Our engineering students enter an indoor delivery contest each year and need a quadcopter to carry their navigation equipment. They will build, fly, crash and repair it themselves.

1. Quantity: one craft a year.
2. Payload: 300 g on top (computer, camera, range sensors). The payload team makes its own carrier. The camera looks forward and needs a 90° horizontal view free of propeller blades.
3. Mass ready to fly, without payload: 1.4 kg at most.
4. One battery must last a 3-minute run with payload.
5. It must survive a flat drop of 100 mm onto a hall floor with payload.
6. With propellers off, it must lie flat in a crate measuring 560 × 360 mm inside.
7. Use what we have in stock:
   - autopilot, 75 g: base 52.4 × 103.4 × 16.7 mm, with a module 31.8 × 38.8 × 14.6 mm on top. It takes the radio commands on one wire.
   - six-channel transmitter, and a receiver of 43 × 26 × 9 mm that gives each channel on its own pin.
   - battery: three cells, 11.1 V, 3,300 mAh, 25C, 136 × 43 × 20 mm, 286 g, with an XT60 plug.
8. Supply 5 V at 1 A for the payload's sensors.
9. A broken arm must be changeable with hand tools, without soldering, while the other three stay bolted on.
10. The pilot must be able to stop the motors from the transmitter, and a helper must be able to cut the power by hand.
11. Flown indoors only, dry, at room temperature.
12. New spending, beyond the stock items: about €300.
13. Built in the school's fab lab. The printer's bed is 220 × 220 mm, and we can't machine metal.

The designer's answer:

**What it weighs and how hard it lands**

I plan on 1,100 g with the battery, so 1,400 g with payload. That is 13.7 N, or 3.4 N a rotor in hover. For the arms I take twice that, 6.9 N.

The drop is harsher. If the legs give 14 mm, the peak force is 2 × 13.7 × 114/14 = 223 N, about 16 g, or 56 N a leg. This case sizes the arms, the ground clearance and the tail that holds the battery.

**Keeping the blades out of the picture**

A square X is the obvious layout. The crate's 360 mm leaves its motors about 154 mm either side of the centre. With 6-inch propellers and the lens at the payload's centre, 68 mm ahead of the origin, the blades leave only about 70° clear. So I spread the front motors to x = ±206, y = +135 mm, and the clear view becomes about 103°.

The front arms sweep 21° forward. If the rear arms swept back by only 21° too, the rotors' centre would lie at y = +25 mm, well ahead of the mass. At 40° the rear motors come to x = ±169, y = −133 mm, and the rotors' centre to y = +1 mm. The battery lies at y = −100 mm and gives 28,600 g·mm aft. The payload gives 20,400 g·mm forward, and the autopilot, the arms and the speed controllers supply most of the rest. I estimate the mass centre within 4 mm of the rotors' centre.

**Lift**

I choose 2206 outrunners of 2,300 rpm/V, driving the propellers directly. That winding gives 60/(2π × 2,300) = 0.0042 N·m per ampere: 0.06 N·m at 15 A and 0.08 at 20 A. On a 6-inch propeller I expect 5.7 N at 0.06 N·m. Torque follows thrust, so hover needs 0.06 × 3.4/5.7 = 0.036 N·m. Four rotors give 22.8 N, 1.66 times the weight. For the same shaft power, 5-inch propellers would give (5/6)^(2/3) = 0.89 of that, about 20 N, so I stay with six. Each shaft runs in two 3 × 8 × 3 mm ball bearings, and a clip and washer hold it against the upward pull.

**Two plates and four equal arms**

Carbon-fibre plates would be lighter and tougher, but they strain the budget and our laser can't cut them. I use 4 mm cast acrylic, laser cut, with the plates 40 mm apart. The gap holds the autopilot and the distribution board one above the other, and the 20 mm battery between the tails. It also gives the arm roots leverage: 56 N × 154 mm / 40 mm = 216 N in the plane of each plate.

Thickness is settled at the tails. A thumb pressing 20 N on the upper tail's end gives 20 × 100 / 77 mm³ = 26 MPa at the first louvre. In the root corners I estimate 56 MPa, against about 70 for acrylic. At 3 mm that would be (4/3)² times as much, about 100 MPa. The lower tail takes the battery at 15 g, 42 N: at most 27 MPa at the edge of its first opening, and an estimated 53 MPa at the rear screw holes, or about 57 at the drop's full 16 g.

The arms are printed in PETG, one shape for all four places, so one spare fits anywhere. At 207 mm long they fit the bed. They print with the flat top down, so the beam's bending stress runs along the layers and nothing needs support. A solid beam of this outline, about 26 × 14 × 128 mm, would weigh 59 g. Two 2.3 mm rails with inward flanges and a 6.6 mm deep lattice take less than half of that. Near the root the section has about 2,050 mm⁴, so landing gives 56 × 133 × 7.8 / 2,050 = 28 MPa, against about 45 for PETG along its layers. Flight gives about 4 MPa.

The leg is part of the arm and stands directly inboard of the motor. The bottom plate is 20 mm above the floor and its screw heads 17.5 mm, so 14 mm of give leaves 3.5 mm under the heads.

The lower tail's end sags as well. I estimate 10 mm at 11.5 g, when the legs have given 10 mm too, so a bare tail would strike the floor before the peak. At 16 g it would need 14 + 14 = 28 mm, 8 more than it has. A foam foot, 56 × 13 × 12 mm, is therefore stuck under the tail's end. There the tail yields about 0.7 mm per newton, so foam pressed quite flat pushes back with 8/0.7 = 11 N, and foam that gave nothing would push with 20/0.7 = 29 N. The battery bends the tail's root with 45 N × 66 mm = 3.0 N·m. The foot, 113 mm from the root, takes 1.2 to 3.3 N·m off that. Any hardness thus relieves the root, and I take a soft closed-cell foam for the gentler touch.

Each root has four M2.5 screws above and two below, in heat-set brass inserts. A key on the arm sits in a notch in the bottom plate's edge. The notch is open outward, so a broken arm draws out sideways once its six screws are out.

**The stack and its wiring**

The autopilot sits on two 1.5 mm foam pads on the bottom plate. The distribution board, 36 mm square, hangs above it from the top plate on two cable ties. Under the board are 1.5 mm of foam and a 0.5 mm polycarbonate shield, then 1 mm of air over the autopilot's metal lid. The board therefore neither shorts on the lid nor shakes it. A 50 mm window in the top plate lets us solder the speed controllers' wires from above.

The board has four layers of heavy copper, laid out for the pack's 3.3 Ah × 25 = 82 A. Fused converters give 5 V at 1.5 A for the payload and 9 V for a small encoder board. The encoder merges the receiver's six channels onto the autopilot's one wire.

Battery current runs in 12 AWG through the power module and the plugs, and 16 AWG pairs feed the speed controllers. These are tied under the arms: two ties each in front, one each at the rear. The motor phases pass through bullet connectors, so a motor and its controller part without soldering.

**Building and mending it**

1. Build each arm aside: inserts, motor, controller, braid.
2. Stick the foam foot under the bottom plate's tail and the autopilot on top of the plate, and plug in the autopilot's leads.
3. Fit the arms, then the top plate.
4. Solder the battery lead to the distribution board, then add its foam and shield.
5. Tie the board under the window and solder on the controllers' wires.
6. Add the receiver, encoder and power module. Connect the battery last, and check the motors' directions without propellers.

The parts list is for this bench state, with the battery lying beside the craft. For flight we add four propellers, a strap round the battery and the lower tail, and one for the power module and the coiled main lead. The rear controllers' servo leads, which now loop through the battery's place, are then laid over it.

The motor screws are M3 × 8. Through a 0.5 mm washer and the 4.2 mm pad they enter the 3.5 mm motor base by 3.3 mm, short of the windings.

To change an arm, cut its ties, part the bullets, unscrew the motor and take out the six root screws. At the rear left, the servo lead is also unplugged and drawn through the root's arch. At the front right, the encoder's tie is cut too.

**Check against the brief**

- **Quantity, stock items and workshop limits:** met. One craft, all the stock items used, arms within the bed, no machined metal.
- **Payload:** to be tested. The lift is enough on paper. The carrier must stand over the receiver, whose jumpers now loop up to about the propellers' height.
- **Camera view:** met as to blades, about 103° against the 90° needed with the lens at the payload's centre, and more further forward. The carrier must also lift the lens over the jumpers or put it ahead of them.
- **Mass:** met. The plan is 1,100 g. Adding up the parts with arms as sliced, 54 g each, gives about 1,210 g, still under 1.4 kg with propellers and straps.
- **Three minutes:** to be tested. At an estimated 36 A, 80% of the charge lasts 3.3 × 0.8 × 60/36 = 4.4 minutes; at the heavier mass, about 3.9.
- **Drop:** to be tested. On paper the legs keep the screw heads off the floor (at the heavier mass they give about 14.6 mm and leave 2.9) and the foam foot catches the battery's tail; the 100 mm drop with payload must show it. Acrylic is brittle, and a crash on an edge may crack a plate, so a spare of each must be cut beforehand.
- **Crate:** met, about 455 × 330 mm with the battery strapped in, inside 560 × 360 mm.
- **5 V supply:** met, 1.5 A rated for the 1 A asked.
- **Arm change:** met, six root screws, four motor screws and no soldering, provided the spare arm already has its inserts melted in.
- **Stopping:** met from the transmitter, not yet by hand. The transmitter disarms the autopilot, and pulling the XT60 cuts the drives. But that plug lies between the rear propellers, whose blades reach 133 + 76 = 209 mm aft. Outside the strap, the craft's half must be tied to the upper tail's end, and the battery's half must get a pull cord that ends behind the blades, too short to swing into them. A trial without propellers must show that a tug parts the two and doesn't drag the craft along.
- **Indoor use:** met. The open motors and boards are not sealed. The distribution board's field swamps the compass, so it is switched off, and heading comes from the gyros and the camera.
- **Cost:** not costed. Acrylic plates and one printed arm shape serve it. Before release, the motors, speed controllers, power module, distribution board and all other new parts must be priced and added up against the €300.

The thrust margin is modest: 1.66, or about 1.5 at the heavier mass. That suits calm flying only. Four motors at their rated 15 A already take the plugs' whole 60 A, so the autopilot must limit the total. The motor supply has no fuse and the pack no protection board, so we rely on the voltage reading and the controllers' cut-off. Those guard against deep discharge, not against a lead crushed in a crash, which could set the pack on fire. A main fuse isn't usual on such craft, and one at the XT60 would leave the pack's own lead unguarded. So after each crash, pull the XT60 first, and don't plug it in again until the pack and its leads have been checked for damage.

**No flight yet: the plug**

The model that follows doesn't yet have the changes I ask for under the stopping. They hold up its release, and so does the missing costing.

design.py (build123d, millimetres) builds the pieces and their assembly, and ends with product, the parts list, where each made piece names the folder of its shop programs. Its other words: bodies: what moves as one, the first standing still; joins: how the copies of a body hold; joints: a tree, each at 0 in the pose drawn; cables: drawn only; order: each copy with the way it comes from, and how far; show: about six seconds of the product at work; beside: lies by the product; yearly: how many are made in a year; spec: the ratings, loads, sizes and flows of such a product; drives: what moves each axis; tools: tool points with their payload; balances: it walks, flies, swims or balances. Part 1 of 3:

FILE: design.py
"""Wide-front quadcopter on the bench: printed lattice arms between two acrylic plates, four outrunners, no propellers fitted."""
import math

from build123d import *


# Layout. The nose points to +y. An arm's origin lies on the floor, midway between its two outer root screws.
FRONT_ROOT, FRONT_SWEEP = (49, 75), 21
REAR_ROOT, REAR_SWEEP = (40, -25), -40
REACH = 168  # outer root screws to the motor axis
BELLY = 20  # under the bottom plate: the arms spring 14 mm in a 100 mm drop with the payload
PLATE_GAP = 40
PLATE_T = 4  # the lower tail bears the battery at 15 g, and the upper one 20 N at its end
FLOOR_DECK = BELLY + PLATE_T  # top of the bottom plate
DECK = FLOOR_DECK + PLATE_GAP  # top of the arms

# Arm: x runs out along it, y across.
TAB_END, TAB_HALF, TAB_STEP, TAB_R = -24.5, 12.5, -6, 4
TAB_T = 6
TAB_WINDOW_AT, TAB_WINDOW = -7.5, (19, 13)
ROOT_FACE, ROOT_BACK = 6.5, 12.5
ROOT_ARCH = (14, 8, 30)  # width, sill and crown above the bottom plate
OUTER_SCREWS = [(0, 11.5), (0, -11.5)]
INNER_SCREWS = [(-19.5, 8), (-19.5, -8)]
POST_END, POST_INSIDE = -4, 7  # two posts between the plates carry the arm's bending
KEY_W, KEY_REACH, KEY_H, KEY_R, KEY_PLAY, LIP_W = 8, 3, 3, 2, 0.1, 26  # a key and a lip locate each arm on the bottom plate's edge
INSERT_D, INSERT_L = 3.5, 4  # M2.5 heat-set insert, over its knurl
INSERT_BORE, INSERT_HOLE = 3.2, 6  # 0.3 under the knurl, which the melt fills, and 2 deeper than the insert
KNURL_TEETH, KNURL_TOOTH, KNURL_BAND = 24, 0.2, 1.2
LEAD_IN = 0.4
WAIST_AT, WAIST_HALF, WAIST_R = 75, 11.6, 600
RAIL_T, FLANGE_W, FLANGE_LAND = 2.3, 4.4, 1
BEAM_H, RIB_H = 14, 6.6  # 1.8 mm of sag under 1.2 kg at 130 mm
KNEE = (8, 8)  # length and height of the gusset under each rail
SPINE_T, BRACE_T = 2.4, 1.8
BRACE_PEAKS, BRACE_SLOPE = (25.5, 55, 83, 111.5, 141), 48
LATTICE_END, NODE_R, GUSSET_AT, GUSSET_R = 141.5, 0.6, 136.5, 5
PAD_R, PAD_END, HORN_HALF = 20, 182.5, 22.3
PAD_T = 4.2
PAD_SLOT_R, PAD_SLOT_W, PAD_SLOT_ARC, PAD_SLOT_SLOPE = 14.7, 6, 34, 1.2
PAD_RIM = 19
CLIP_HOLE = 9
# Sections of the leg and of its hollow: height, from x, to x
LEG = [(DECK - PAD_T, 142, 157.5, 15), (DECK - 20, 144, 157, 11), (DECK - 42, 147.5, 157, 7), (0, 151.5, 157, 4)]
LEG_HOLLOW = [(DECK, 143.2, 153, 13), (DECK - 11, 144.6, 152, 10), (DECK - 29, 149, 152, 3)]

# Plates.
SCREW_HOLE, SPACER_HOLE = 2.9, 3.4
SPACER_HOLES = [(43.5, 110), (31, -89), (31, -150)]  # no spacers are fitted
NOSE_SLOT_AT, NOSE_SLOT = (61, 134.5), (14, 3)
TOP_NOSE, TOP_FORK, TOP_PRONG = 143.5, 111.5, (45, 64.5)
LOW_NOSE, LOW_FORK, LOW_PRONG, LOW_TONGUE = 145, 114, (38, 67), 14.5
PLATE_WAIST = (44, 20)
TOP_TAIL, LOW_TAIL, TAIL_ROOT, TAIL_END, EAR_R = 27, 35, -41, -154, 4.2
STACK_Y, STACK_WINDOW, STACK_SQUARE, STACK_LUG = 31.5, 50, 45, 4.5
ROOT_SLOT_AT, ROOT_SLOT = -9, (20, 11.5)
REAR_WINDOW_Y, REAR_WINDOW = -23.5, (26, 24)
AERIAL_HOLES = (11.5, -39)
STRAP_X, STRAP_SLOT, BAYS = 15.5, (43, 3.5), (-68, -122)
LOUVRE, LOUVRE_PITCH, LOUVRES = (18, 3.5), 6, 7
TRUSS_BAYS, TRUSS_BAY, TRUSS_WEB = (-59, -119), 42, 6
TIE_SLOT_AT, TIE_SLOT = (1, 85.5), (10, 3)
PACK_Y, PAYLOAD_Y = -100, 68  # in flight the payload, ahead on the top plate, balances the battery on the lower tail
TAIL_FOOT, TAIL_FOOT_Y = (56, 13, 12), -147  # foam under the lower tail's end, which would strike the floor from about 11.5 g

# Motor, size 2206, bought complete and balanced
BASE_D, BASE_T = 27, 3.5
MOTOR_CROSS, MOTOR_SCREW, MOTOR_SCREW_HOLE = (16, 19), 3, 3.4  # standard 16 x 19 cross of M3
MOTOR_WASHER = (7, 3.2, 0.5)  # ISO 7089: 14 MPa on the pad at 0.25 N m
VENTS, VENT_R, VENT_W, VENT_ARC = (0, 90, 270), 8.4, 3.4, 14  # through the base and the pad under it
LEAD_NOTCH, LEAD_NOTCH_R, LEAD_NOTCH_CORNER = 7.4, 7, 1.6
SHOULDER_D, TUBE_TOP, TUBE_BORE = 11.5, 12.5, 7
STATOR_D, STATOR_BORE, STATOR_Z, STATOR_H, TEETH = 22, 10, 6, 6, 12
STATOR_HUB, TOOTH_W, SHOE_T, SHOE_ARC = 12, 1.6, 0.8, 24
COIL_FROM, COIL_STEP, COIL_WIDTHS = 6.4, 0.9, (3, 3.5, 4, 4.4)
BEARING_BORE, BEARING_D, BEARING_W = 3, 8, 3  # MR83ZZ
INNER_RING_D, OUTER_RING_BORE, SHIELD_BORE, BALLS, BALL_D, BALL_CIRCLE = 4.4, 6.4, 4.8, 7, 1.4, 5.5
GLUE = 0.06  # play of a bonded seat, on the diameter
BELL_D, YOKE_BORE, YOKE_Z, YOKE_H = 27.6, 25.6, 5, 9
MAGNETS, MAGNET_T, MAGNET_H, MAGNET_ARC = 14, 1.5, 7, 21  # north and south inward by turns
COMB_W, COMB_H = 0.9, 1.5  # the bell's teeth between the magnets
RIM_Z, RIM_TOP, SPOKE_EDGE, SPOKE_TOP = YOKE_Z + YOKE_H, 15.2, 16.6, 17.6
HUB_D, HUB_TOP, BOSS_D, NOSE_D, NOSE_H = 11.5, 18.5, 7, 4.2, 0.5
RECESS_D, RECESS_TOP = 22.8, 15.5
SPOKES, SCALLOP_AT, SCALLOP_R, SCALLOP_FLARE = 7, 9.7, 3.2, 14
GRIPS, GRIP_AT, GRIP_D, GRIP_DEPTH = 3, 6, 4, 0.4
STUD_D, STUD_PITCH, STUD_H, STUD_THREAD = 5, 0.8, 12.5, 7.5  # standard M5 propeller seat
STUD_CHAMFER, STUD_HOLE = 0.5, (1.5, 3)
STUD_TOP = HUB_TOP + STUD_H
SHAFT_END, SHAFT_TOP = -2.4, 17.5  # the shaft stops on the flat floor of its bore, below the stud
SEAT_PRESS, BELL_PRESS, YOKE_PRESS = 0.005, 0.02, 0.03  # outer rings in the base, shaft in the bell, yoke on the bell
JOURNAL_PLAY = 0.01  # the shaft slips through the inner rings: with the clip out, the rotor draws off by hand
WASHER_D, WASHER_T, END_FLOAT = 4.4, 0.5, 0.1
CLIP_GROOVE, CLIP_D, CLIP_T, CLIP_PLAY = 2.3, 6, 0.6, 0.05  # DIN 6799
CLIP_Z = -END_FLOAT - WASHER_T - CLIP_T
EDGE = 0.3

# Fittings on the arms.
ESC, ESC_AT, ESC_R, SLEEVE_T = (45, 26, 8), 48.5, 3, 0.4
ESC_Z = DECK - BEAM_H - ESC[2] / 2
ESC_SKEW, ESC_NECK, ESC_MOUTH, ESC_PADS = 10, 2, (24, 5.4), (-11.5, 20.5)
TIE_W, TIE_T, TIE_HEAD = 2.5, 1, (2, 5.5, 3.8)  # the lock: wider than the strap, long, high
INNER_TIE, OUTER_TIE, REAR_TIE = 41, 62, 55
BRAID_FROM, BRAID_TO, BRAID_W, BRAID_H, BRAID_SKEW = 101, 140, 9.6, 7.2, 5
CUFF_FROM, CUFF_D, BOOT_TO, BOOT_H, BRAID_TIE = 90, 7.2, 153.5, 4.6, 96

# Electronics.
FOAM, FOAM_NOTCH, FOAM_T = 36, 5.5, 1.5
PILOT, PILOT_Y, PILOT_WALL = (52.4, 103.4, 16.7), 40, 1.2  # Pixhawk 6X standard baseboard
PILOT_Z = FLOOR_DECK + FOAM_T
PILOT_FOAM = 32
MODULE, MODULE_Y = (31.8, 38.8, 14.6), -2.5  # Pixhawk 6X flight module
PILOT_BOARD_Z, BOARD_T = 9.1, 1.6
SOCKET_4, SOCKET_6, SOCKET_10, SOCKET_POWER = (8, 4.2), (10.5, 4.2), (15.5, 4.2), (15, 6.5)
SOCKETS_4 = [(-18.5, 45.5), (-18.5, 37.5), (-18.5, 23), (18.5, 23)]
SOCKETS_6 = [(x, y) for y in (45.5, 37.5) for x in (-7.5, 5, 17.5)] + [(-6.5, 23), (6.5, 23)]
SOCKETS_10 = [(-8.3, 30), (8.3, 30)]
SOCKETS_POWER = [(-9, -28.5), (9, -28.5)]
POWER_PITCH, SOCKET_TURN = 2, 180  # the sockets' keys and the plugs' latches face the tail
PILOT_SCREWS = [(x, y) for x in (-21.5, 21.5) for y in (30, -28.5)]
MODULE_SCREWS, PILOT_HEAD = [(x, y) for x in (-13.4, 13.4) for y in (16.8, -16.8)], (3.4, 0.8)
PITCH, PIN, PLUG_L = 2.54, 0.64, 14  # standard pin header and jumper housing
OUTPUT_Z, OUTPUT_DEPTH, OUTPUT_PINS = 6, 6, 19
PDB, PDB_R, PDB_HOLES, PDB_HOLE = 36, 2, 30.5, 3.2  # standard 30.5 square
SHIELD_T, PDB_AIR = 0.5, 1  # the board hangs from the top plate over foam and a hard insulating shield, this clear of the flight module
PDB_Z = PILOT_Z + PILOT[2] + MODULE[2] + PDB_AIR + SHIELD_T + FOAM_T
PDB_PAD_X, PDB_PAD_PITCH, PDB_PADS = 15.2, 4.2, 6  # wires are soldered flat on the top face
MAIN_SLOT, MAIN_ROWS = (3.8, 2.6), (3, 2)  # the battery's plus and minus also hook into plated slots, and are cut flush below
SOLDER = (4.4, 3.4, 2.8)  # a joint's length, width and height
PDB_OUT_Y, PDB_9V_PADS = 16, (3, 0.6)  # small pads along the front and rear edges; x of 9 V and of its ground
RECEIVER, RECEIVER_AT, RECEIVER_TURN, RECEIVER_TIE = (43, 26, 9), (1.5, 99), 9, -2.5
RECEIVER_STEP, RECEIVER_PINS, LINK_LAMP_AT, LINK_LAMP = (10, 3), (-16.5, 1), (-5.5, -8), (1.2, 0.5)
ENCODER, ENCODER_AT, ENCODER_LEAN = (43.2, 18, BOARD_T), (70, 83), 22
ENCODER_ROW, ENCODER_PINS, HEADER_H, CHIP_H = 3 * PITCH, 15, 2.5, 1.2
ENCODER_TIE, ENCODER_TIE_W, ENCODER_BRACE = 1.5 * PITCH, 1.8, (63.2, 66.6)
METER, METER_AT, METER_TURN, METER_LIFT = (25, 27, BOARD_T), (8, -134.5), 14, 4.8
METER_PADS = (9, -7, 9)  # x of the thick wires, y of the battery's pads, y of the output's
XT60, XT60_POLES = (16, 8.2), 7.2
XT60_SOCKET, XT60_SHROUD, XT60_CAP = 8, 16, 10
T_PLUG, T_POLES, T_CONTACT = (13.5, 8), 6, (1.4, 3.9)
T_SOCKET, T_BLADE, T_TAB, SEAM = 12.5, 5, 5, 0.6
T_PLUG_AT, T_PLUG_TURN = (-111, 5.5, DECK - 3), 76
LEAD_XT60_AT, LEAD_XT60_TURN, PACK_XT60_AT, PACK_XT60_TURN, XT60_ROLL = (-48, -91, DECK + 14), 173, (31, -234, 31), 100, 60
SHRINK_L, BULLET_D, BULLET_L, BULLET_PITCH = 16, 3.8, 14, 3.6
BULLETS_AT = [(85, 25, 0), (85, 17.5, 15), (76, 23, 40), (87, 17.5, 10)]  # along and beside each arm, and turned out from it
BATTERY, BATTERY_AT, BATTERY_TURN, CELLS = (136, 43, 20), (-13, -241), -9, 3
CELL, CELL_PITCH, PACK_OUTLET = (126, 40, 5.6), 6.2, 16
BALANCE, BALANCE_AT, BALANCE_TURN = (19, 17, 7), (102.5, -267), -16

# Transmitter
RADIO_AT, RADIO_TURN, RADIO_HALF, RADIO_LOW = (277.5, 4.5), -2, 92, -105
RADIO_EDGE, RADIO_CROWN, RADIO_WELLS, RADIO_BEVEL, WELL_DRAFT = 59, 66, 9, 1.5, 18
WELL_FLOOR = RADIO_CROWN - RADIO_WELLS
RADIO_BACK = [(0, 8, 54), (5, 3, 60), (16, 0, 64), (36, -0.5, 66)]  # height, inset, top of the outline
RADIO_FRONT = [(36.6, -0.5, 66), (47, 0, 63), (53, 2.5, 56), (56, 6, 46)]
RADIO_FACE = [(47, 0.6, 46), (RADIO_CROWN + 1, 3, 44)]
HANDLE = [(50, 74, 25, 45), (66, 73, 22, 43), (105, 50, 0, 13)]  # y, half width, from z, to z; a seam runs round the middle one
CREST_Z, BADGE_Y, BADGE, FOOT_Z = (31, 51), 70.5, (44, 8), (12, 43)
GIMBAL_X, GIMBAL_D, GIMBAL_Z, GIMBAL_DRUM, THROTTLE = 56, 54, 53, 9, 36
UPRIGHT_TRIM, LEVEL_TRIM, POWER_SLIDE, STRAP_EYE, RADIO_PANEL = (21, 0), (56.5, -37), (0, -14), (0, -46), (0, -75.5)
TRIM, TRIM_SLOT, TRIM_TICKS, TICK = (11, 32, 4.5), (4.4, 28), 9, 0.5
RADIO_SCREWS = [(81, 24), (81, -24), (33, -24)]
ARMING_AT, KNOB_AT, LAMP_AT = (-62, 45, 53), (63, 46, 51), (0, 22, RADIO_CROWN - 2)

UP = (Align.CENTER, Align.CENTER, Align.MIN)
DOWN = (Align.CENTER, Align.CENTER, Align.MAX)


def polar(r, angle, x=0, y=0):
    return x + r * math.cos(math.radians(angle)), y + r * math.sin(math.radians(angle))


def drill_point(d):
    return d / 2 / math.tan(math.radians(118 / 2))


def both(points):
    """Points and their mirror images across the centre line."""
    return [(side * x, y) for x, y in points for side in (1, -1)]


def half_width(x):
    """Half the arm's width at x: each flank is one flat arc."""
    return WAIST_HALF + WAIST_R - math.sqrt(WAIST_R**2 - (x - WAIST_AT) ** 2)


def rounded_outline(corners):
    """A face through corners (x, y, radius)."""
    with BuildSketch() as face:
        with BuildLine():
            Polyline(*[c[:2] for c in corners], close=True)
        make_face()
        for x, y, radius in corners:
            if radius:
                fillet(face.vertices().sort_by_distance((x, y, 0))[0], radius)
    return face.sketch


def mirrored(corners):
    """The corners of a right half, continued round the left half."""
    return corners + [(-x, y, r) for x, y, r in reversed(corners)]


def arm_place(root, sweep, side):
    return Location((side * root[0], root[1], 0), (0, 0, sweep if side > 0 else 180 - sweep))


def turned(at, heading, roll=0):
    return Location(at, (0, 0, heading)) * Rot(roll, 0, 0)


def on(place, x, y, z=0):
    """Where a point of a placed piece lies in the product."""
    return tuple((place * Pos(x, y, z)).position)


# In the autopilot's order of outputs: front right, rear left, front left, rear right.
ARMS = [arm_place(FRONT_ROOT, FRONT_SWEEP, 1), arm_place(REAR_ROOT, REAR_SWEEP, -1), arm_place(FRONT_ROOT, FRONT_SWEEP, -1), arm_place(REAR_ROOT, REAR_SWEEP, 1)]
FRONT_RIGHT, REAR_LEFT, FRONT_LEFT, REAR_RIGHT = ARMS
MOTOR_HOLES = [polar(MOTOR_CROSS[k % 2] / 2, 45 + 90 * k) for k in range(4)]


# ---------------------------------------------------------------- frame

def arm_plan():
    """The arm from above: root tab, waisted beam, round pad and two horns."""
    root, blend, horn = half_width(ROOT_FACE), polar(PAD_R, 120, REACH), polar(PAD_R, 68, REACH)
    with BuildSketch() as plan:
        with BuildLine():
            FilletPolyline((TAB_END, 0), (TAB_END, TAB_HALF), (TAB_STEP - 1, TAB_HALF), radius=TAB_R)
            Spline((TAB_STEP - 1, TAB_HALF), (TAB_STEP + 5, root), tangents=((1, 0), (1, 0)))
            Line((TAB_STEP + 5, root), (ROOT_FACE, root))
            ThreePointArc((ROOT_FACE, root), (WAIST_AT, WAIST_HALF), blend)
            RadiusArc(blend, horn, PAD_R)
            RadiusArc(horn, (PAD_END - 1, HORN_HALF), -PAD_R / 2)
            Polyline((PAD_END - 1, HORN_HALF), (PAD_END, HORN_HALF), (PAD_END, 0))
            mirror(about=Plane.XZ)
        make_face()
    return plan.sketch


def channel(inset):
    """The room between the two rails, seen from above."""
    with BuildSketch() as room:
        with Locations((ROOT_BACK, 0)):
            Rectangle(LATTICE_END - ROOT_BACK, 2 * PAD_R, align=(Align.MIN, Align.CENTER))
        with Locations((WAIST_AT, WAIST_HALF + WAIST_R), (WAIST_AT, -WAIST_HALF - WAIST_R)):
            Circle(WAIST_R + inset, mode=Mode.SUBTRACT)
    return room.sketch


def lattice_openings():
    """The channel less its spine and zigzag braces, which blend at their nodes."""
    with BuildSketch() as openings:
        add(channel(RAIL_T))
        with Locations((WAIST_AT, 0)):
            Rectangle(2 * REACH, SPINE_T, mode=Mode.SUBTRACT)
        for peak in BRACE_PEAKS:
            top = half_width(peak) - RAIL_T / 2
            length = top / math.sin(math.radians(BRACE_SLOPE))
            for side in (1, -1):
                for lean in (BRACE_SLOPE, 180 - BRACE_SLOPE):
                    with Locations((peak, side * top)):
                        Rectangle(length, BRACE_T, rotation=-side * lean, align=(Align.MIN, Align.CENTER), mode=Mode.SUBTRACT)
        with Locations((GUSSET_AT, half_width(GUSSET_AT)), (GUSSET_AT, -half_width(GUSSET_AT))):
            Circle(GUSSET_R, mode=Mode.SUBTRACT)
    return [Face(face.outer_wire().offset_2d(-NODE_R).offset_2d(NODE_R)) for face in openings.faces() if face.area > BRACE_T**2]


def leg_sections(rows):
    sections = []
    for z, x0, x1, half in rows:
        with BuildSketch(Plane.XY.offset(z)) as section:
            with Locations(((x0 + x1) / 2, 0)):
                RectangleRounded(x1 - x0, 2 * half, (x1 - x0) / 4)
        sections.append(section.sketch)
    return sections


def pad_slot(middle, width):
    with BuildSketch() as slot:
        SlotArc(CenterArc((REACH, 0), PAD_SLOT_R, middle - PAD_SLOT_ARC / 2, PAD_SLOT_ARC, mode=Mode.PRIVATE), width)
    return slot.sketch


def vents():
    with BuildSketch() as slots:
        for middle in VENTS:
            SlotArc(CenterArc((0, 0), VENT_R, middle - VENT_ARC / 2, VENT_ARC, mode=Mode.PRIVATE), VENT_W)
    return slots.sketch


def make_arm():
    under = DECK - BEAM_H
    width, sill, crown = ROOT_ARCH[0], FLOOR_DECK + ROOT_ARCH[1], FLOOR_DECK + ROOT_ARCH[2]
    plan, openings, room, air = arm_plan(), lattice_openings(), channel(RAIL_T), vents()
    leg, hollow = leg_sections(LEG), leg_sections(LEG_HOLLOW)
    with BuildPart() as flanges:  # each rail turns inward along its lower edge
        with BuildSketch(Plane.YZ.offset(WAIST_AT)):
            inside = WAIST_HALF - RAIL_T
            Polygon((inside + 1, under), (inside + 1, under + FLANGE_LAND + FLANGE_W + 1), (inside - FLANGE_W, under + FLANGE_LAND), (inside - FLANGE_W, under), align=None)
        revolve(axis=Axis((WAIST_AT, WAIST_HALF + WAIST_R, 0), (0, 0, 1)))
        with Locations((ROOT_BACK, 0, 0)):
            Box(LATTICE_END - ROOT_BACK, 2 * PAD_R, DECK, align=(Align.MIN, Align.CENTER, Align.MIN), mode=Mode.INTERSECT)
        mirror(about=Plane.XZ)
    with BuildPart() as key:  # the lip lies along the bottom plate's edge, and the key drops into its notch
        with BuildSketch(Plane.XY.offset(FLOOR_DECK)):
            with Locations((ROOT_BACK, 0)):
                Rectangle(ROOT_BACK - ROOT_FACE - KEY_PLAY, LIP_W, align=(Align.MAX, Align.CENTER))
            with Locations((ROOT_FACE, 0)):
                RectangleRounded(2 * KEY_REACH, KEY_W, KEY_R)
        extrude(amount=-KEY_H)
        chamfer(key.edges().group_by(Axis.Z)[0], 2 * LEAD_IN)
        with BuildSketch(Plane.XZ):  # a slope, so that the key prints without support
            with Locations((ROOT_FACE, FLOOR_DECK)):
                Polygon((0, 0), (0, KEY_REACH), (-KEY_REACH, 0), align=None)
        extrude(amount=KEY_W / 2, both=True)
    with BuildPart() as arm:
        # Side view: tab, root posts, knee, beam and pad.
        with BuildSketch(Plane.XZ):
            with BuildLine():
                Polyline(
                    (ROOT_BACK + KNEE[0], under), (LATTICE_END + 3, under), (LEG[0][2], DECK - PAD_T), (PAD_END + 1, DECK - PAD_T), (PAD_END + 1, DECK),
                    (TAB_END - 1, DECK), (TAB_END - 1, DECK - TAB_T), (POST_END - 2, DECK - TAB_T), (POST_END, DECK - TAB_T - 2), (POST_END, FLOOR_DECK),
                    (ROOT_BACK, FLOOR_DECK), (ROOT_BACK, under - KNEE[1]))
                RadiusArc((ROOT_BACK, under - KNEE[1]), (ROOT_BACK + KNEE[0], under), 1.2 * KNEE[1])
            make_face()
        extrude(amount=HORN_HALF + 1, both=True)
        extrude(plan, amount=DECK, dir=(0, 0, 1), mode=Mode.INTERSECT)
        # Beam: two rails, with the lattice between them.
        extrude(room, amount=DECK - RIB_H, dir=(0, 0, 1), mode=Mode.SUBTRACT)
        extrude(openings, amount=DECK, dir=(0, 0, 1), mode=Mode.SUBTRACT)
        add(flanges.part)
        # Root: the gap between the posts, the arch in the wall behind them, the tab's window, six insert holes and the key.
        with Locations((ROOT_FACE, 0, FLOOR_DECK)):
            Box(ROOT_FACE - TAB_END, 2 * POST_INSIDE, PLATE_GAP - TAB_T, align=(Align.MAX, Align.CENTER, Align.MIN), mode=Mode.SUBTRACT)
        with BuildSketch(Plane.YZ.offset(ROOT_FACE)):
            Polygon((0, sill), (width / 2, sill + width / 2), (width / 2, crown), (-width / 2, crown), (-width / 2, sill + width / 2), align=None)
        extrude(amount=ROOT_BACK - ROOT_FACE, mode=Mode.SUBTRACT)
        with BuildSketch(Plane.XY.offset(DECK)):
            with Locations((TAB_WINDOW_AT, 0)):
                RectangleRounded(*TAB_WINDOW, 2)
        extrude(amount=-TAB_T, mode=Mode.SUBTRACT)
        with Locations(*[(x, y, DECK) for x, y in OUTER_SCREWS + INNER_SCREWS], *[turned((x, y, FLOOR_DECK), 0, 180) for x, y in OUTER_SCREWS]):
            CounterSinkHole(INSERT_BORE / 2, INSERT_BORE / 2 + LEAD_IN, INSERT_HOLE, 60)
        add(key.part)
        # Leg, hollow from above up to the pad's round rim.
        loft(leg)
        with BuildPart(mode=Mode.SUBTRACT):
            loft(hollow, ruled=True)
            with Locations((REACH, 0, DECK)):
                Cylinder(PAD_RIM, PAD_T, align=DOWN, mode=Mode.SUBTRACT)
        # Pad: three curved slots, the motor's vents, its four screws and room for its clip.
        with BuildSketch(Plane.XY.offset(DECK)):
            add([pad_slot(90, PAD_SLOT_W), pad_slot(270, PAD_SLOT_W)])
            with Locations((REACH, 0)):
                Circle(CLIP_HOLE / 2)
                add(air)
        extrude(amount=-PAD_T, mode=Mode.SUBTRACT)
        with Locations(*[turned((REACH + x, y, DECK - PAD_T), 0, 180) for x, y in MOTOR_HOLES]):
            CounterSinkHole(MOTOR_SCREW_HOLE / 2, MOTOR_SCREW_HOLE / 2 + LEAD_IN / 2, PAD_T, 60)
        with BuildPart(mode=Mode.SUBTRACT):  # the inboard slot opens into the leg, on a slope that prints without support
            with BuildSketch(Plane.XY.offset(DECK)):
                add(pad_slot(180, PAD_SLOT_W - 1))
            extrude(amount=-BEAM_H)
            split(bisect_by=Plane((LEG[0][2] - 1, 0, DECK - PAD_T), z_dir=(-PAD_SLOT_SLOPE, 0, 1)))
    return arm.part


def root_holes(pattern):
    return [on(place, x, y)[:2] for place in ARMS for x, y in pattern]


def plate_outline(nose, tail):
    """A plate's edge: its nose, straight ends over the arm roots, a hollow waist between them, and its tail."""
    root = half_width(ROOT_FACE)
    front, front_side, rear_side, rear = (on(place, ROOT_FACE, y)[:2] for place in (FRONT_RIGHT, REAR_RIGHT) for y in (root, -root))
    shape = rounded_outline(mirrored([*nose, (front[0] - 1, front[1] + 2.5, 3), (*front_side, 3), (*rear_side, 3), (*rear, 4), *tail]))
    with BuildSketch() as outline:
        add(shape)
        for side in (1, -1):
            with BuildLine():
                start, middle, end = ((side * x, y) for x, y in (front_side, PLATE_WAIST, rear_side))
                ThreePointArc(start, middle, end)
                Polyline(end, (end[0] + side * PAD_R, end[1]), (start[0] + side * PAD_R, start[1]), start)
            make_face(mode=Mode.SUBTRACT)
    return outline.sketch


def top_plate_outline():
    inner, outer = TOP_PRONG
    outline = plate_outline(
        [(inner, TOP_FORK, 12), (inner, TOP_NOSE, 3), (outer, TOP_NOSE, 2), (outer, TOP_FORK - 1, 12)],
        [(TOP_TAIL, TAIL_ROOT, 2), (TOP_TAIL, TAIL_END, 0)])
    with BuildSketch() as plate:
        add(outline)
        for x, y in both(SPACER_HOLES[1:]):  # ears for the tail's spacers
            with Locations((x / 2, y)):
                SlotCenterToCenter(abs(x), 2 * EAR_R)
        fillet(plate.vertices().filter_by(lambda v: abs(abs(v.X) - TOP_TAIL) < 0.01 and TAIL_END + 1 < v.Y < BAYS[0]), 2)
    return plate.sketch


def make_top_plate():
    outline = top_plate_outline()
    with BuildPart() as plate:
        extrude(outline, amount=PLATE_T, dir=(0, 0, 1))
        with BuildSketch():  # window over the stack, with a lug in each corner
            with Locations((0, STACK_Y)):
                Rectangle(STACK_WINDOW, STACK_WINDOW)
                with GridLocations(STACK_SQUARE, STACK_SQUARE, 2, 2):
                    Circle(STACK_LUG, mode=Mode.SUBTRACT)
            fillet(vertices(), 1.5)
        extrude(amount=PLATE_T, mode=Mode.SUBTRACT)
        with BuildSketch():
            with Locations((0, STACK_Y)), GridLocations(STACK_SQUARE, STACK_SQUARE, 2, 2):
                Circle(SPACER_HOLE / 2)
            with Locations(*root_holes(OUTER_SCREWS + INNER_SCREWS)):
                Circle(SCREW_HOLE / 2)
            with Locations(*both(SPACER_HOLES + [AERIAL_HOLES])):
                Circle(SPACER_HOLE / 2)
            with Locations(*[place * Pos(ROOT_SLOT_AT, 0) for place in ARMS]):
                SlotOverall(*ROOT_SLOT)
            with Locations((0, REAR_WINDOW_Y)):
                RectangleRounded(*REAR_WINDOW, 2)
            with Locations(*both([NOSE_SLOT_AT])):
                SlotOverall(*NOSE_SLOT, rotation=90)
            with Locations(TIE_SLOT_AT):
                SlotOverall(*TIE_SLOT)
            with Locations(*[(0, y) for y in BAYS]):  # battery strap slots and louvres
                with GridLocations(2 * STRAP_X, 0, 2, 1):
                    SlotOverall(*STRAP_SLOT, rotation=90)
                with GridLocations(0, LOUVRE_PITCH, 1, LOUVRES):
                    SlotOverall(*LOUVRE)
        extrude(amount=PLATE_T, mode=Mode.SUBTRACT)
    return plate.part


def make_bottom_plate():
    inner, outer = LOW_PRONG
    outline = plate_outline(
        [(LOW_TONGUE, LOW_NOSE, 2.5), (LOW_TONGUE, LOW_FORK, 6), (inner, LOW_FORK, 6), (inner, LOW_NOSE, 3), (outer, LOW_NOSE, 3), (outer, LOW_FORK - 1, 12)],
        [(LOW_TAIL, TAIL_END, 3)])
    with BuildPart() as plate:
        extrude(outline, amount=PLATE_T, dir=(0, 0, 1))
        with BuildSketch():  # two bays of the tail, each braced by a cross
            with Locations(*[(0, y) for y in TRUSS_BAYS]):
                Rectangle(TRUSS_BAY, TRUSS_BAY)
                for lean in (45, -45):
                    Rectangle(math.sqrt(2) * TRUSS_BAY, TRUSS_WEB, rotation=lean, mode=Mode.SUBTRACT)
            fillet(vertices(), 2)
            with Locations(*root_holes(OUTER_SCREWS)):
                Circle(SCREW_HOLE / 2)
            with Locations(*[place * Pos(ROOT_FACE, 0) for place in ARMS]):  # notches for the arms' keys
                RectangleRounded(2 * (KEY_REACH + KEY_PLAY), KEY_W + 2 * KEY_PLAY, KEY_R + KEY_PLAY)
            with Locations(*both(SPACER_HOLES)):
                Circle(SPACER_HOLE / 2)
            with Locations(*both([NOSE_SLOT_AT])):
                SlotOverall(*NOSE_SLOT, rotation=90)
        extrude(amount=PLATE_T, mode=Mode.SUBTRACT)
    return plate.part


def notched_pad(thickness):
    with BuildPart() as pad:
        with BuildSketch():
            Rectangle(FOAM, FOAM)
            with GridLocations(FOAM, FOAM, 2, 2):  # room for the board's ties
                RectangleRounded(2 * FOAM_NOTCH, 2 * FOAM_NOTCH, 2, mode=Mode.SUBTRACT)
        extrude(amount=thickness)
    return pad.part


def make_foam_pad():
    return notched_pad(FOAM_T)


def make_board_shield():
    return notched_pad(SHIELD_T)


def make_foam_foot():
    with BuildPart() as foot:
        Box(*TAIL_FOOT, align=DOWN)
    return foot.part


# ---------------------------------------------------------------- motor

def make_motor_base():
    tube, seat, air = (STATOR_BORE - GLUE) / 2, (BEARING_D - SEAT_PRESS) / 2, vents()
    with BuildPart() as base:
        with BuildSketch(Plane.XZ):
            Polygon(
                (seat + EDGE, 0), (BASE_D / 2 - EDGE, 0), (BASE_D / 2, EDGE), (BASE_D / 2, BASE_T - EDGE), (BASE_D / 2 - EDGE, BASE_T),
                (SHOULDER_D / 2, BASE_T), (SHOULDER_D / 2, STATOR_Z), (tube, STATOR_Z), (tube, TUBE_TOP - EDGE), (tube - EDGE, TUBE_TOP),
                (seat + EDGE, TUBE_TOP), (seat, TUBE_TOP - EDGE), (seat, TUBE_TOP - BEARING_W), (TUBE_BORE / 2, TUBE_TOP - BEARING_W),
                (TUBE_BORE / 2, BEARING_W), (seat, BEARING_W), (seat, EDGE), align=None)
        revolve(axis=Axis.Z)
        with BuildSketch():
            add(air)
            with Locations((-LEAD_NOTCH_R, 0)):  # way out for the three leads
                RectangleRounded(BASE_D / 2, LEAD_NOTCH, LEAD_NOTCH_CORNER, align=(Align.MAX, Align.CENTER))
            with Locations(*MOTOR_HOLES):
                Circle(MOTOR_SCREW / 2)
        extrude(amount=BASE_T, mode=Mode.SUBTRACT)
    return base.part


def scallop_flank(x):
    """Where a scallop's flank leaves its round nose, and where it passes x further out."""
    start = polar(SCALLOP_R, 90 + SCALLOP_FLARE, SCALLOP_AT)
    return start, (x, start[1] + (x - start[0]) * math.tan(math.radians(SCALLOP_FLARE)))


def make_bell():
    spigot, bore = (YOKE_BORE + YOKE_PRESS) / 2, BEARING_BORE / 2
    start, end = scallop_flank(BELL_D / 2 + 1)
    with BuildSketch() as scallop:
        with BuildLine():
            ThreePointArc(start, (SCALLOP_AT - SCALLOP_R, 0), (start[0], -start[1]))
            Polyline(start, end, (end[0], -end[1]), (start[0], -start[1]))
        make_face()
    with BuildPart() as bell:
        with BuildSketch(Plane.XZ):
            Polygon(
                (bore + EDGE / 2, TUBE_TOP), (NOSE_D / 2, TUBE_TOP), (NOSE_D / 2, TUBE_TOP + NOSE_H), (BOSS_D / 2, TUBE_TOP + NOSE_H), (BOSS_D / 2, RECESS_TOP),
                (RECESS_D / 2, RECESS_TOP), (RECESS_D / 2, TUBE_TOP), (spigot - EDGE, TUBE_TOP), (spigot, TUBE_TOP + EDGE), (spigot, RIM_Z), (BELL_D / 2, RIM_Z),
                (BELL_D / 2, SPOKE_EDGE), (HUB_D / 2, SPOKE_TOP), (HUB_D / 2, HUB_TOP), (STUD_D / 2, HUB_TOP), (STUD_D / 2, STUD_TOP - STUD_CHAMFER), (STUD_D / 2 - STUD_CHAMFER, STUD_TOP),
                (STUD_HOLE[0] / 2, STUD_TOP), (STUD_HOLE[0] / 2, STUD_TOP - STUD_HOLE[1]), (0, STUD_TOP - STUD_HOLE[1] - drill_point(STUD_HOLE[0])),
                (0, SHAFT_TOP), (bore, SHAFT_TOP), (bore, TUBE_TOP + EDGE / 2), align=None)
        revolve(axis=Axis.Z)
        with BuildSketch(Plane.XY.offset(RIM_TOP)):  # the scallops break into the recess and leave seven spokes
            with PolarLocations(0, SPOKES):
                add(scallop.sketch)
        extrude(amount=HUB_TOP - RIM_TOP, mode=Mode.SUBTRACT)
        with Locations((0, 0, TUBE_TOP)), PolarLocations(spigot - EDGE, MAGNETS, 180 / MAGNETS):  # teeth that space the magnets
            Box(COMB_W, COMB_W, COMB_H, align=(Align.MAX, Align.CENTER, Align.MAX))
        with Locations((0, 0, HUB_TOP)), PolarLocations(GRIP_AT, GRIPS):  # notches that grip the propeller's hub
            Cylinder(GRIP_D / 2, GRIP_DEPTH, align=DOWN, mode=Mode.SUBTRACT)
    return bell.part


def ring(outside, bore, height, edge=0):
    with BuildPart() as part:
        with BuildSketch():
            Circle(outside / 2)
            Circle(bore / 2, mode=Mode.SUBTRACT)
        extrude(amount=height)
        if edge:
            chamfer(part.edges().filter_by(GeomType.CIRCLE), edge)
    return part.part


def make_yoke():
    return ring(BELL_D, YOKE_BORE, YOKE_H, EDGE / 2)


def make_shaft():
    journal, seat, groove_top = (BEARING_BORE - JOURNAL_PLAY) / 2, (BEARING_BORE + BELL_PRESS) / 2, CLIP_Z + CLIP_T + CLIP_PLAY
    with BuildPart() as shaft:
        with BuildSketch(Plane.XZ):
            Polygon(
                (0, SHAFT_END), (journal - EDGE, SHAFT_END), (journal, SHAFT_END + EDGE), (journal, CLIP_Z), (CLIP_GROOVE / 2, CLIP_Z),
                (CLIP_GROOVE / 2, groove_top), (journal, groove_top), (journal, TUBE_TOP + NOSE_H), (seat, TUBE_TOP + NOSE_H),
                (seat, SHAFT_TOP - EDGE), (seat - EDGE, SHAFT_TOP), (0, SHAFT_TOP), align=None)
        revolve(axis=Axis.Z)
    return shaft.part


def make_thrust_washer():
    return ring(WASHER_D, BEARING_BORE + 0.1, WASHER_T)


def make_clip():
    with BuildPart() as clip:
        add(ring(CLIP_D, CLIP_GROOVE, CLIP_T))
        with BuildSketch():
            Polygon((0, -0.97), (1, -0.97), (CLIP_D / 2, -1.6), (CLIP_D / 2, 1.6), (1, 0.97), (0, 0.97), align=None)
        extrude(amount=CLIP_T, mode=Mode.SUBTRACT)
    return clip.part


def make_outer_ring():
    """With its raceway and both shields."""
    with BuildPart() as outer:
        add(ring(BEARING_D, SHIELD_BORE, BEARING_W, EDGE / 2))
        with Locations((0, 0, BEARING_W / 2)):
            Cylinder(OUTER_RING_BORE / 2, BEARING_W - 1, mode=Mode.SUBTRACT)
            Torus(BALL_CIRCLE / 2, BALL_D / 2 + 0.01, mode=Mode.SUBTRACT)
    return outer.part


def make_inner_ring():
    """With its row of balls."""
    with BuildPart() as inner:
        add(ring(INNER_RING_D, BEARING_BORE, BEARING_W))
        with Locations((0, 0, BEARING_W / 2)), PolarLocations(BALL_CIRCLE / 2, BALLS, 180 / BALLS):
            Sphere(BALL_D / 2)
    return inner.part


def make_magnet():
    outside = (YOKE_BORE - GLUE) / 2
    with BuildPart() as magnet:
        with BuildSketch(Plane.XZ.rotated((0, 0, -MAGNET_ARC / 2))):
            with Locations((outside, 0)):
                Rectangle(MAGNET_T, MAGNET_H, align=(Align.MAX, Align.MIN))
        revolve(axis=Axis.Z, revolution_arc=MAGNET_ARC)
    return magnet.part


def make_stator():
    with BuildPart() as stator:
        with BuildSketch():
            Circle(STATOR_D / 2)
            Circle(STATOR_D / 2 - SHOE_T, mode=Mode.SUBTRACT)
            with PolarLocations(STATOR_D / 2, TEETH, 180 / TEETH):
                Rectangle(3 * SHOE_T, STATOR_D / 2 * math.radians(360 / TEETH - SHOE_ARC), mode=Mode.SUBTRACT)
            with PolarLocations(0, TEETH):
                Rectangle((STATOR_D - SHOE_T) / 2, TOOTH_W, align=(Align.MIN, Align.CENTER))
            Circle(STATOR_HUB / 2)
            Circle(STATOR_BORE / 2, mode=Mode.SUBTRACT)
        extrude(amount=STATOR_H)
    return stator.part


def make_winding():
    with BuildPart() as coil:
        for k, width in enumerate(COIL_WIDTHS):
            with BuildSketch(Plane.YZ.offset(COIL_FROM + k * COIL_STEP)):
                with Locations((0, STATOR_H / 2)):
                    RectangleRounded(width, STATOR_H + width - TOOTH_W, (width - TOOTH_W) / 2 + 0.4)
                    Rectangle(TOOTH_W, STATOR_H, mode=Mode.SUBTRACT)
            extrude(amount=COIL_STEP)
    with BuildPart() as winding:
        with PolarLocations(0, TEETH):
            add(coil.part)
        with Locations((0, 0, -1.2)):  # the wires that link the coils
            add(ring(2 * COIL_FROM + COIL_STEP, STATOR_HUB, COIL_STEP))
    return winding.part


# ---------------------------------------------------------------- screws

def make_cap_screw():
    """ISO 4762 M2.5 x 8."""
    with BuildPart() as screw:
        Cylinder(2.25, 2.5, align=UP)
        Cylinder(1.25, 8, align=DOWN)
        ends = screw.edges().filter_by(GeomType.CIRCLE).sort_by(Axis.Z)
        chamfer([ends[0], ends[-1]], 0.25)
        with BuildSketch(Plane.XY.offset(2.5)):
            RegularPolygon(1, 6, major_radius=False)
        extrude(amount=-1.4, mode=Mode.SUBTRACT)
    return screw.part


def make_button_screw():
    """ISO 7380 M3 x 8."""
    with BuildPart() as screw:
        with BuildSketch(Plane.XZ):
            with BuildLine():
                Polyline((1.15, 1.65), (0, 1.65), (0, -8), (1.15, -8), (1.5, -7.65), (1.5, 0), (2.85, 0), (2.85, 0.25))
                RadiusArc((2.85, 0.25), (1.15, 1.65), -3)
            make_face()
        revolve(axis=Axis.Z)
        with BuildSketch(Plane.XY.offset(1.65)):
            RegularPolygon(1, 6, major_radius=False)
        extrude(amount=-1, mode=Mode.SUBTRACT)
    return screw.part


def make_motor_washer():
    return ring(*MOTOR_WASHER)


def make_insert():
    with BuildPart() as insert:
        Cylinder(INSERT_BORE / 2, INSERT_L, align=DOWN)
        with BuildSketch(Plane.XY, Plane.XY.offset(-INSERT_L / 2)):  # two bands of knurl, and below them a plain pilot that starts it in the bore
            with PolarLocations(INSERT_D / 2 - KNURL_TOOTH, KNURL_TEETH):
                RegularPolygon(KNURL_TOOTH, 3)
        extrude(amount=-KNURL_BAND)
        Cylinder(1.25, INSERT_L, align=DOWN, mode=Mode.SUBTRACT)
    return insert.part


# ---------------------------------------------------------------- fittings on the arms

def make_controller_sleeve():
    """Shrunk on: it closes in at both ends."""
    length, width, height = ESC
    rows = [(-length / 2, *ESC_MOUTH), (ESC_NECK - length / 2, width, height), (length / 2 - ESC_NECK, width, height), (length / 2, *ESC_MOUTH)]
    with BuildPart() as sleeve:
        for wall, mode in ((0, Mode.ADD), (SLEEVE_T, Mode.SUBTRACT)):
            for x, wide, high in rows:
                with BuildSketch(Plane.YZ.offset(x)):
                    RectangleRounded(wide - 2 * wall, high - 2 * wall, ESC_R * high / height - wall)
            loft(ruled=True, mode=mode)
    return sleeve.part


def make_controller_board():
    """Six transistors under a heat spreader, four chips on the other side and the can capacitor between the supply wires."""
    length, width, height = ESC
    room = height / 2 - SLEEVE_T
    with BuildPart() as board:
        with Locations((sum(ESC_PADS) / 2, 0, 0)):
            Box(ESC_PADS[1] - ESC_PADS[0], width - 2 * SLEEVE_T, BOARD_T)
            with Locations((0, 0, BOARD_T / 2)), GridLocations(9, 7, 2, 3):
                Box(6, 5, 1.3, align=UP)
            with Locations((0, 0, room)):
                Box(ESC_PADS[1] - ESC_PADS[0], width - 2 * ESC_R - 1, room - BOARD_T / 2 - 1.3, align=DOWN)
            with Locations((0, 0, -BOARD_T / 2)), GridLocations(12, 10, 2, 2):
                Box(7, 6, 1.5, align=DOWN)
        with BuildSketch(Plane.YZ.offset(ESC_NECK - length / 2)):
            Circle(room)
        extrude(amount=10)
    return board.part


def tie(inside, head, width=TIE_W):
    """A cable tie drawn tight round a section that lies across x; head: (y, z, turn) of its lock."""
    with BuildPart() as lock:
        Box(width + TIE_HEAD[0], *TIE_HEAD[1:], align=UP)
        chamfer(lock.edges().group_by(Axis.Z)[-1], 0.7)
        with Locations((0, 0, TIE_HEAD[2])):  # the tail, cut short
            Box(width, TIE_T, TIE_T, align=UP)
    with BuildPart() as strap:
        with BuildSketch(Plane.YZ):
            add(inside)
            offset(amount=TIE_T)
            add(inside, mode=Mode.SUBTRACT)
        extrude(amount=width / 2, both=True)
        with Locations(Location((0, *head[:2]), (head[2], 0, 0))):
            add(lock.part)
    return strap.part


def arm_tie(top, low, head):
    bottom = ESC_Z - ESC[2] / 2
    return tie(rounded_outline(mirrored([(top, DECK, 0), (low, ESC_Z + 1, 0), (low, bottom, ESC_R)])), head)


def make_inner_tie():
    return arm_tie(half_width(INNER_TIE - TIE_W / 2), ESC[1] / 2, (-2, DECK, 0))


def make_outer_tie():
    return arm_tie(half_width(OUTER_TIE - TIE_W / 2), ESC[1] / 2, (-3.5, DECK, 0))


def make_rear_tie():
    skew = math.radians(ESC_SKEW)
    low = ESC[1] / 2 / math.cos(skew) + TIE_W / 2 * math.tan(skew)
    return arm_tie(half_width(REAR_TIE - TIE_W / 2), low, (half_width(REAR_TIE) - 1.5, DECK, 0))


def hose(rows):
    """A thin sleeve lying on z = 0, through rows (x, width, height)."""
    with BuildPart() as sleeve:
        for wall, mode in ((0, Mode.ADD), (SLEEVE_T, Mode.SUBTRACT)):
            for x, width, height in rows:
                with BuildSketch(Plane.YZ.offset(x - REACH)):
                    with Locations((0, height / 2)):
                        Ellipse(width / 2 - wall, height / 2 - wall)
            loft(mode=mode)
    return sleeve.part


def make_braid():
    return hose([(BRAID_FROM, CUFF_D + 1, CUFF_D), ((BRAID_FROM + BRAID_TO) / 2, BRAID_W, BRAID_H), (BRAID_TO, CUFF_D + 1, CUFF_D)])


def make_cuff():
    with BuildPart() as cuff:
        with BuildSketch(Plane.YZ.offset(CUFF_FROM - REACH)):
            with Locations((0, CUFF_D / 2)):
                Circle(CUFF_D / 2)
                Circle(CUFF_D / 2 - SLEEVE_T, mode=Mode.SUBTRACT)
        extrude(amount=BRAID_FROM - CUFF_FROM)
    return cuff.part


def make_boot():
    return hose([(BRAID_TO, CUFF_D + 1, CUFF_D), (BOOT_TO, CUFF_D + 1, BOOT_H)])


def make_braid_tie():
    """Round the cuff and the rail beside it, down through the lattice."""
    middle, half = (REACH - BRAID_TIE) * math.tan(math.radians(BRAID_SKEW)), CUFF_D / 2 + 0.15
    rail, under = half_width(BRAID_TIE + TIE_W), DECK - BEAM_H
    inside = rounded_outline([
        (middle - half, under + 3, 0), (rail - RAIL_T - FLANGE_W - 0.3, under, 0), (rail, under, 0), (rail, DECK, 0),
        (middle + half - 0.6, DECK + CUFF_D, half - 1), (middle - half, DECK + CUFF_D, half - 0.2)])
    return tie(inside, (middle - half, DECK + CUFF_D / 2, 90))


# ---------------------------------------------------------------- autopilot and distribution board

def make_autopilot_case():
    width, length, height = PILOT
    with BuildPart() as case:
        with BuildSketch():
            RectangleRounded(width, length, 2.5)
        extrude(amount=height)
        with BuildSketch(Plane.YZ):  # the step down to the output header
            Polygon((-length / 2, height - 2.5), (-length / 2 + 16, height - 2.5), (-length / 2 + 19, height), (-length / 2, height), align=None)
        extrude(amount=width / 2, both=True, mode=Mode.SUBTRACT)
        with BuildSketch(Plane.YZ):
            rear, top = -length / 2 + OUTPUT_DEPTH + PILOT_WALL, height - PILOT_WALL
            Polygon((rear, PILOT_WALL), (length / 2 - PILOT_WALL, PILOT_WALL), (length / 2 - PILOT_WALL, top), (-length / 2 + 19.5, top), (-length / 2 + 16.5, top - 2.5), (rear, top - 2.5), align=None)
        extrude(amount=width / 2 - PILOT_WALL, both=True, mode=Mode.SUBTRACT)
        with Locations((0, -length / 2, OUTPUT_Z)):
            Box(width - 4, OUTPUT_DEPTH, 3 * PITCH + 0.2, align=(Align.CENTER, Align.MIN, Align.CENTER), mode=Mode.SUBTRACT)
        with BuildSketch(Plane.XZ.offset(length / 2 - OUTPUT_DEPTH)):
            with Locations((0, OUTPUT_Z)), GridLocations(PITCH, PITCH, OUTPUT_PINS, 3):
                Rectangle(PIN, PIN)
        extrude(amount=OUTPUT_DEPTH - 0.5)
        with BuildSketch(Plane.XY.offset(height)):
            for size, places in ((SOCKET_4, SOCKETS_4), (SOCKET_6, SOCKETS_6), (SOCKET_10, SOCKETS_10), (SOCKET_POWER, SOCKETS_POWER)):
                with Locations(*places):
                    Rectangle(size[0] + 0.2, size[1] + 0.2)
        extrude(amount=-PILOT_WALL, mode=Mode.SUBTRACT)
        with Locations(*[(x, y, height) for x, y in PILOT_SCREWS]):
            Cylinder(PILOT_HEAD[0] / 2 + 0.1, PILOT_HEAD[1], align=DOWN, mode=Mode.SUBTRACT)
    return case.part


def make_autopilot_screw():
    """The head alone, sunk flush"""
    with BuildPart() as head:
        Cylinder(PILOT_HEAD[0] / 2, PILOT_HEAD[1], align=DOWN)
        chamfer(head.edges().sort_by(Axis.Z)[-1], 0.2)
        with BuildSketch():
            RegularPolygon(0.75, 6, major_radius=False)
        extrude(amount=-0.6, mode=Mode.SUBTRACT)
    return head.part

def make_baseboard():
    """The autopilot's carrier board with its output processor and power switches."""
    width, length, height = PILOT
    with BuildPart() as board:
        with Locations((0, OUTPUT_DEPTH / 2, 0)):
            Box(width - 2 * PILOT_WALL, length - OUTPUT_DEPTH - 2 * PILOT_WALL, BOARD_T, align=UP)
        with GridLocations(22, 30, 2, 2):
            Box(8, 8, 1.4, align=DOWN)
        with Locations((0, MODULE_Y, BOARD_T)), GridLocations(20, 0, 2, 1):
            Box(4, 24, 4, align=UP)
    return board.part


def socket(size):
    height = PILOT[2] - PILOT_BOARD_Z - BOARD_T
    with BuildPart() as body:
        Box(*size, height, align=UP)
        with Locations((0, 0, height)):
            Box(size[0] - 1.6, size[1] - 1.6, 4, align=DOWN, mode=Mode.SUBTRACT)
            with Locations((0, size[1] / 2 - 0.6)):  # key for the plug's latch
                Box(size[0] / 2, 0.6, 2, align=DOWN, mode=Mode.SUBTRACT)
    return body.part


def make_socket_4():
    return socket(SOCKET_4)


def make_socket_6():
    return socket(SOCKET_6)


def make_socket_10():
    return socket(SOCKET_10)


def make_power_socket():
    return socket(SOCKET_POWER)


def make_power_plug():
    with BuildPart() as plug:
        Box(SOCKET_POWER[0] - 1.8, SOCKET_POWER[1] - 1.8, 4, align=DOWN)
        Box(*SOCKET_POWER, 4, align=UP)
        with Locations((0, SOCKET_POWER[1] / 2, 2)):
            Box(6, 1.6, 3)
    return plug.part


def make_flight_module():
    width, length, height = MODULE
    with BuildPart() as module:
        with BuildSketch():
            RectangleRounded(width, length, 2.5)
        extrude(amount=height)
        Box(width - 2 * PILOT_WALL, length - 8, height - PILOT_WALL, align=UP, mode=Mode.SUBTRACT)
        with Locations((0, length / 2, height)), GridLocations(2, 0, 9, 1):  # cooling fins
            Box(1, 6, 3, align=DOWN, mode=Mode.SUBTRACT)
        with Locations(*[(x, y, height) for x, y in MODULE_SCREWS]):
            Cylinder(PILOT_HEAD[0] / 2 + 0.1, PILOT_HEAD[1], align=DOWN, mode=Mode.SUBTRACT)
    return module.part


def make_sensor_board():
    """The flight processor below; three inertial units, two barometers and the compass above."""
    with BuildPart() as board:
        Box(MODULE[0] - 2 * PILOT_WALL, MODULE[1] - 8, BOARD_T, align=UP)
        Box(14, 14, 1.4, align=DOWN)
        with Locations((0, 0, BOARD_T)), GridLocations(8, 12, 3, 2):
            Box(3.5, 3.5, 1, align=UP)
    return board.part


def pad_row(row):
    """The y of a row of the distribution board's side pads; row 0 is the foremost."""
    return ((PDB_PADS - 1) / 2 - row) * PDB_PAD_PITCH


def make_distribution_board():
    with BuildPart() as board:
        with BuildSketch():
            RectangleRounded(PDB, PDB, PDB_R)
            with GridLocations(PDB_HOLES, PDB_HOLES, 2, 2):
                Circle(PDB_HOLE / 2, mode=Mode.SUBTRACT)
            with Locations(*[(-PDB_PAD_X, pad_row(row)) for row in MAIN_ROWS]):
                SlotOverall(*MAIN_SLOT, mode=Mode.SUBTRACT)
        extrude(amount=BOARD_T)
    return board.part


def make_solder_joint():
    """A wire's stripped end under its solder."""
    with BuildPart() as joint:
        Box(*SOLDER, align=UP)
        fillet(joint.edges().filter_by(lambda e: e.center().Z > 0), SOLDER[1] / 2 - 0.2)
    return joint.part


def make_board_tie():
    """Through a corner hole of the distribution board and the top plate's lug above it; y runs out along the diagonal."""
    near, far = PDB_HOLES / math.sqrt(2) + 0.9, STACK_SQUARE / math.sqrt(2) - 1.05
    corner, lug = PDB / math.sqrt(2) - 0.8, STACK_SQUARE / math.sqrt(2) - STACK_LUG
    inside = rounded_outline([(near, PDB_Z, 0), (corner, PDB_Z, 0), (far, DECK - 0.5, 0), (far, DECK + PLATE_T, 0), (lug, DECK + PLATE_T, 0), (near, PDB_Z + BOARD_T + 0.5, 0)])
    return tie(inside, (far - 0.5, DECK + PLATE_T, 0))


# ---------------------------------------------------------------- radio link

def plug_row(ways):
    """Jumper housings side by side along x, standing on z = 0."""
    with BuildPart() as plugs:
        Box(ways * PITCH, PITCH, PLUG_L, align=UP)
        with GridLocations(PITCH, 0, ways, 1):
            Box(PIN - 0.02, PIN - 0.02, 6.2, align=UP, mode=Mode.SUBTRACT)
            with Locations((0, PITCH / 2, PLUG_L / 2), (0, -PITCH / 2, PLUG_L / 2)):  # latch windows
                Box(1.4, 0.5, 2, mode=Mode.SUBTRACT)
        if ways > 1:
            with GridLocations(PITCH, PITCH, ways - 1, 2):
                Box(0.3, 0.4, PLUG_L, align=UP, mode=Mode.SUBTRACT)
    return plugs.part


def make_jumper_joint():
    """A pin housing and a socket housing, plugged together."""
    with BuildPart() as joint:
        Box(PITCH, PITCH, 2 * PLUG_L, align=UP)
        with Locations((0, 0, PLUG_L)), GridLocations(PITCH, 0, 2, 1):
            Box(0.4, PITCH, 0.4, mode=Mode.SUBTRACT)
    return joint.part


def make_jumper_sleeve():
    return ring(4, 3.2, PLUG_L)


def make_plug_1():
    return plug_row(1)


def make_plug_2():
    return plug_row(2)


def make_plug_3():
    return plug_row(3)


def make_plug_4():
    return plug_row(4)


def make_plug_6():
    return plug_row(6)


def make_receiver():
    length, width, height = RECEIVER
    with BuildPart() as case:
        with BuildSketch():
            RectangleRounded(length, width, 1.2)
        extrude(amount=height)
        chamfer(case.edges().group_by(Axis.Z)[-1], 0.8)
        with Locations((-length / 2, 0, RECEIVER_STEP[1])):  # the bay of the servo pins
            Box(RECEIVER_STEP[0], width - 2.4, height, align=(Align.MIN, Align.CENTER, Align.MIN), mode=Mode.SUBTRACT)
        with Locations((*RECEIVER_PINS, RECEIVER_STEP[1])), GridLocations(PITCH, PITCH, 3, 7):
            Box(PIN, PIN, height - RECEIVER_STEP[1] - 0.5, align=UP)
        with Locations((8.5, 0, height)):
            Box(21, width - 4, 0.2, align=DOWN, mode=Mode.SUBTRACT)
        with Locations((-9, 1, height)), GridLocations(0, 2.9, 1, 7):
            Box(3, 2, 0.2, align=DOWN, mode=Mode.SUBTRACT)
        with Locations((*LINK_LAMP_AT, height)):
            Cylinder(*LINK_LAMP, align=DOWN, mode=Mode.SUBTRACT)
    return case.part


def make_receiver_lamp():
    with BuildPart() as lamp:
        Cylinder(*LINK_LAMP, align=DOWN)
    return lamp.part


def make_receiver_tie():
    half, top = RECEIVER[1] / 2, RECEIVER[2]
    inside = rounded_outline([(-half, -PLATE_T, 0), (half + 0.3, -PLATE_T, 0), (half + 0.3, top, 0.8), (-half, top, 0.8)])
    return tie(inside, (half + 0.3, top - 3, -90))


def make_encoder():
    """An Arduino Nano: parts and USB socket toward +z, two rows of pins toward -z."""
    length, width, thick = ENCODER
    with BuildPart() as board:
        Box(length, width, thick, align=UP)
        with Locations((0, 0, thick)):
            with Locations((length / 2 - 3.5, 0)):
                Box(9, 7.6, 4, align=UP)
            with Locations((3, 0)):
                Box(7, 7, CHIP_H, rotation=(0, 0, 45), align=UP)
            with Locations((-8, 0)):
                Box(3.5, 6, 2.4, align=UP)
            with Locations((-length / 2 + 3, 0)):
                Box(2 * PITCH, 3 * PITCH, HEADER_H, align=UP)
                with GridLocations(PITCH, PITCH, 2, 3):
                    Box(PIN, PIN, HEADER_H + 5, align=UP)
        with GridLocations(0, 2 * ENCODER_ROW, 1, 2):
            Box(ENCODER_PINS * PITCH, PITCH, HEADER_H, align=DOWN)
        with GridLocations(PITCH, 2 * ENCODER_ROW, ENCODER_PINS, 2):
            Box(PIN, PIN, HEADER_H + 6, align=DOWN)
            Box(PIN, PIN, thick + 1, align=UP)  # the soldered ends
    return board.part


def make_encoder_tie():
    """Round the board, between two bare pins, and round a brace of the arm below; y runs along the product's x."""
    edge, under = ENCODER[1] / 2, DECK - RIB_H
    round_board = [(-edge, BOARD_T), (-5, BOARD_T + CHIP_H), (5, BOARD_T + CHIP_H), (edge, BOARD_T), (edge, -HEADER_H)]
    corners = [(ENCODER_BRACE[0], DECK), (ENCODER_BRACE[0], under), (ENCODER_BRACE[1], under), *(on(ENCODER_PLACE, 0, y, z)[::2] for y, z in round_board)]
    return tie(rounded_outline([(*corner, 0) for corner in corners]), (*on(ENCODER_PLACE, 0, edge, -0.5)[::2], -ENCODER_LEAN), ENCODER_TIE_W)


def usb_plug(width, thick, tongue):
    """The grip runs from x = 0 to +x and ends in a ribbed bend relief; the metal tongue points to -x."""
    with BuildPart() as plug:
        with BuildSketch(Plane.YZ):
            RectangleRounded(width, thick, 2)
        extrude(amount=21)
        chamfer(plug.edges().group_by(Axis.X)[-1], 1)
        with Locations((12, 0, thick / 2), (12, 0, -thick / 2)), GridLocations(2.6, 0, 3, 1):  # finger grooves
            Box(1, width, 1, mode=Mode.SUBTRACT)
        with Locations((21, 0, 0)):
            Cylinder(2.4, 12, rotation=(0, 90, 0), align=UP)
            with Locations((6.5, 0, 0)), GridLocations(2.8, 0, 4, 1):
                Cylinder(3.1, 1.8, rotation=(0, 90, 0))
        Box(*tongue, align=(Align.MAX, Align.CENTER, Align.CENTER))
    return plug.part
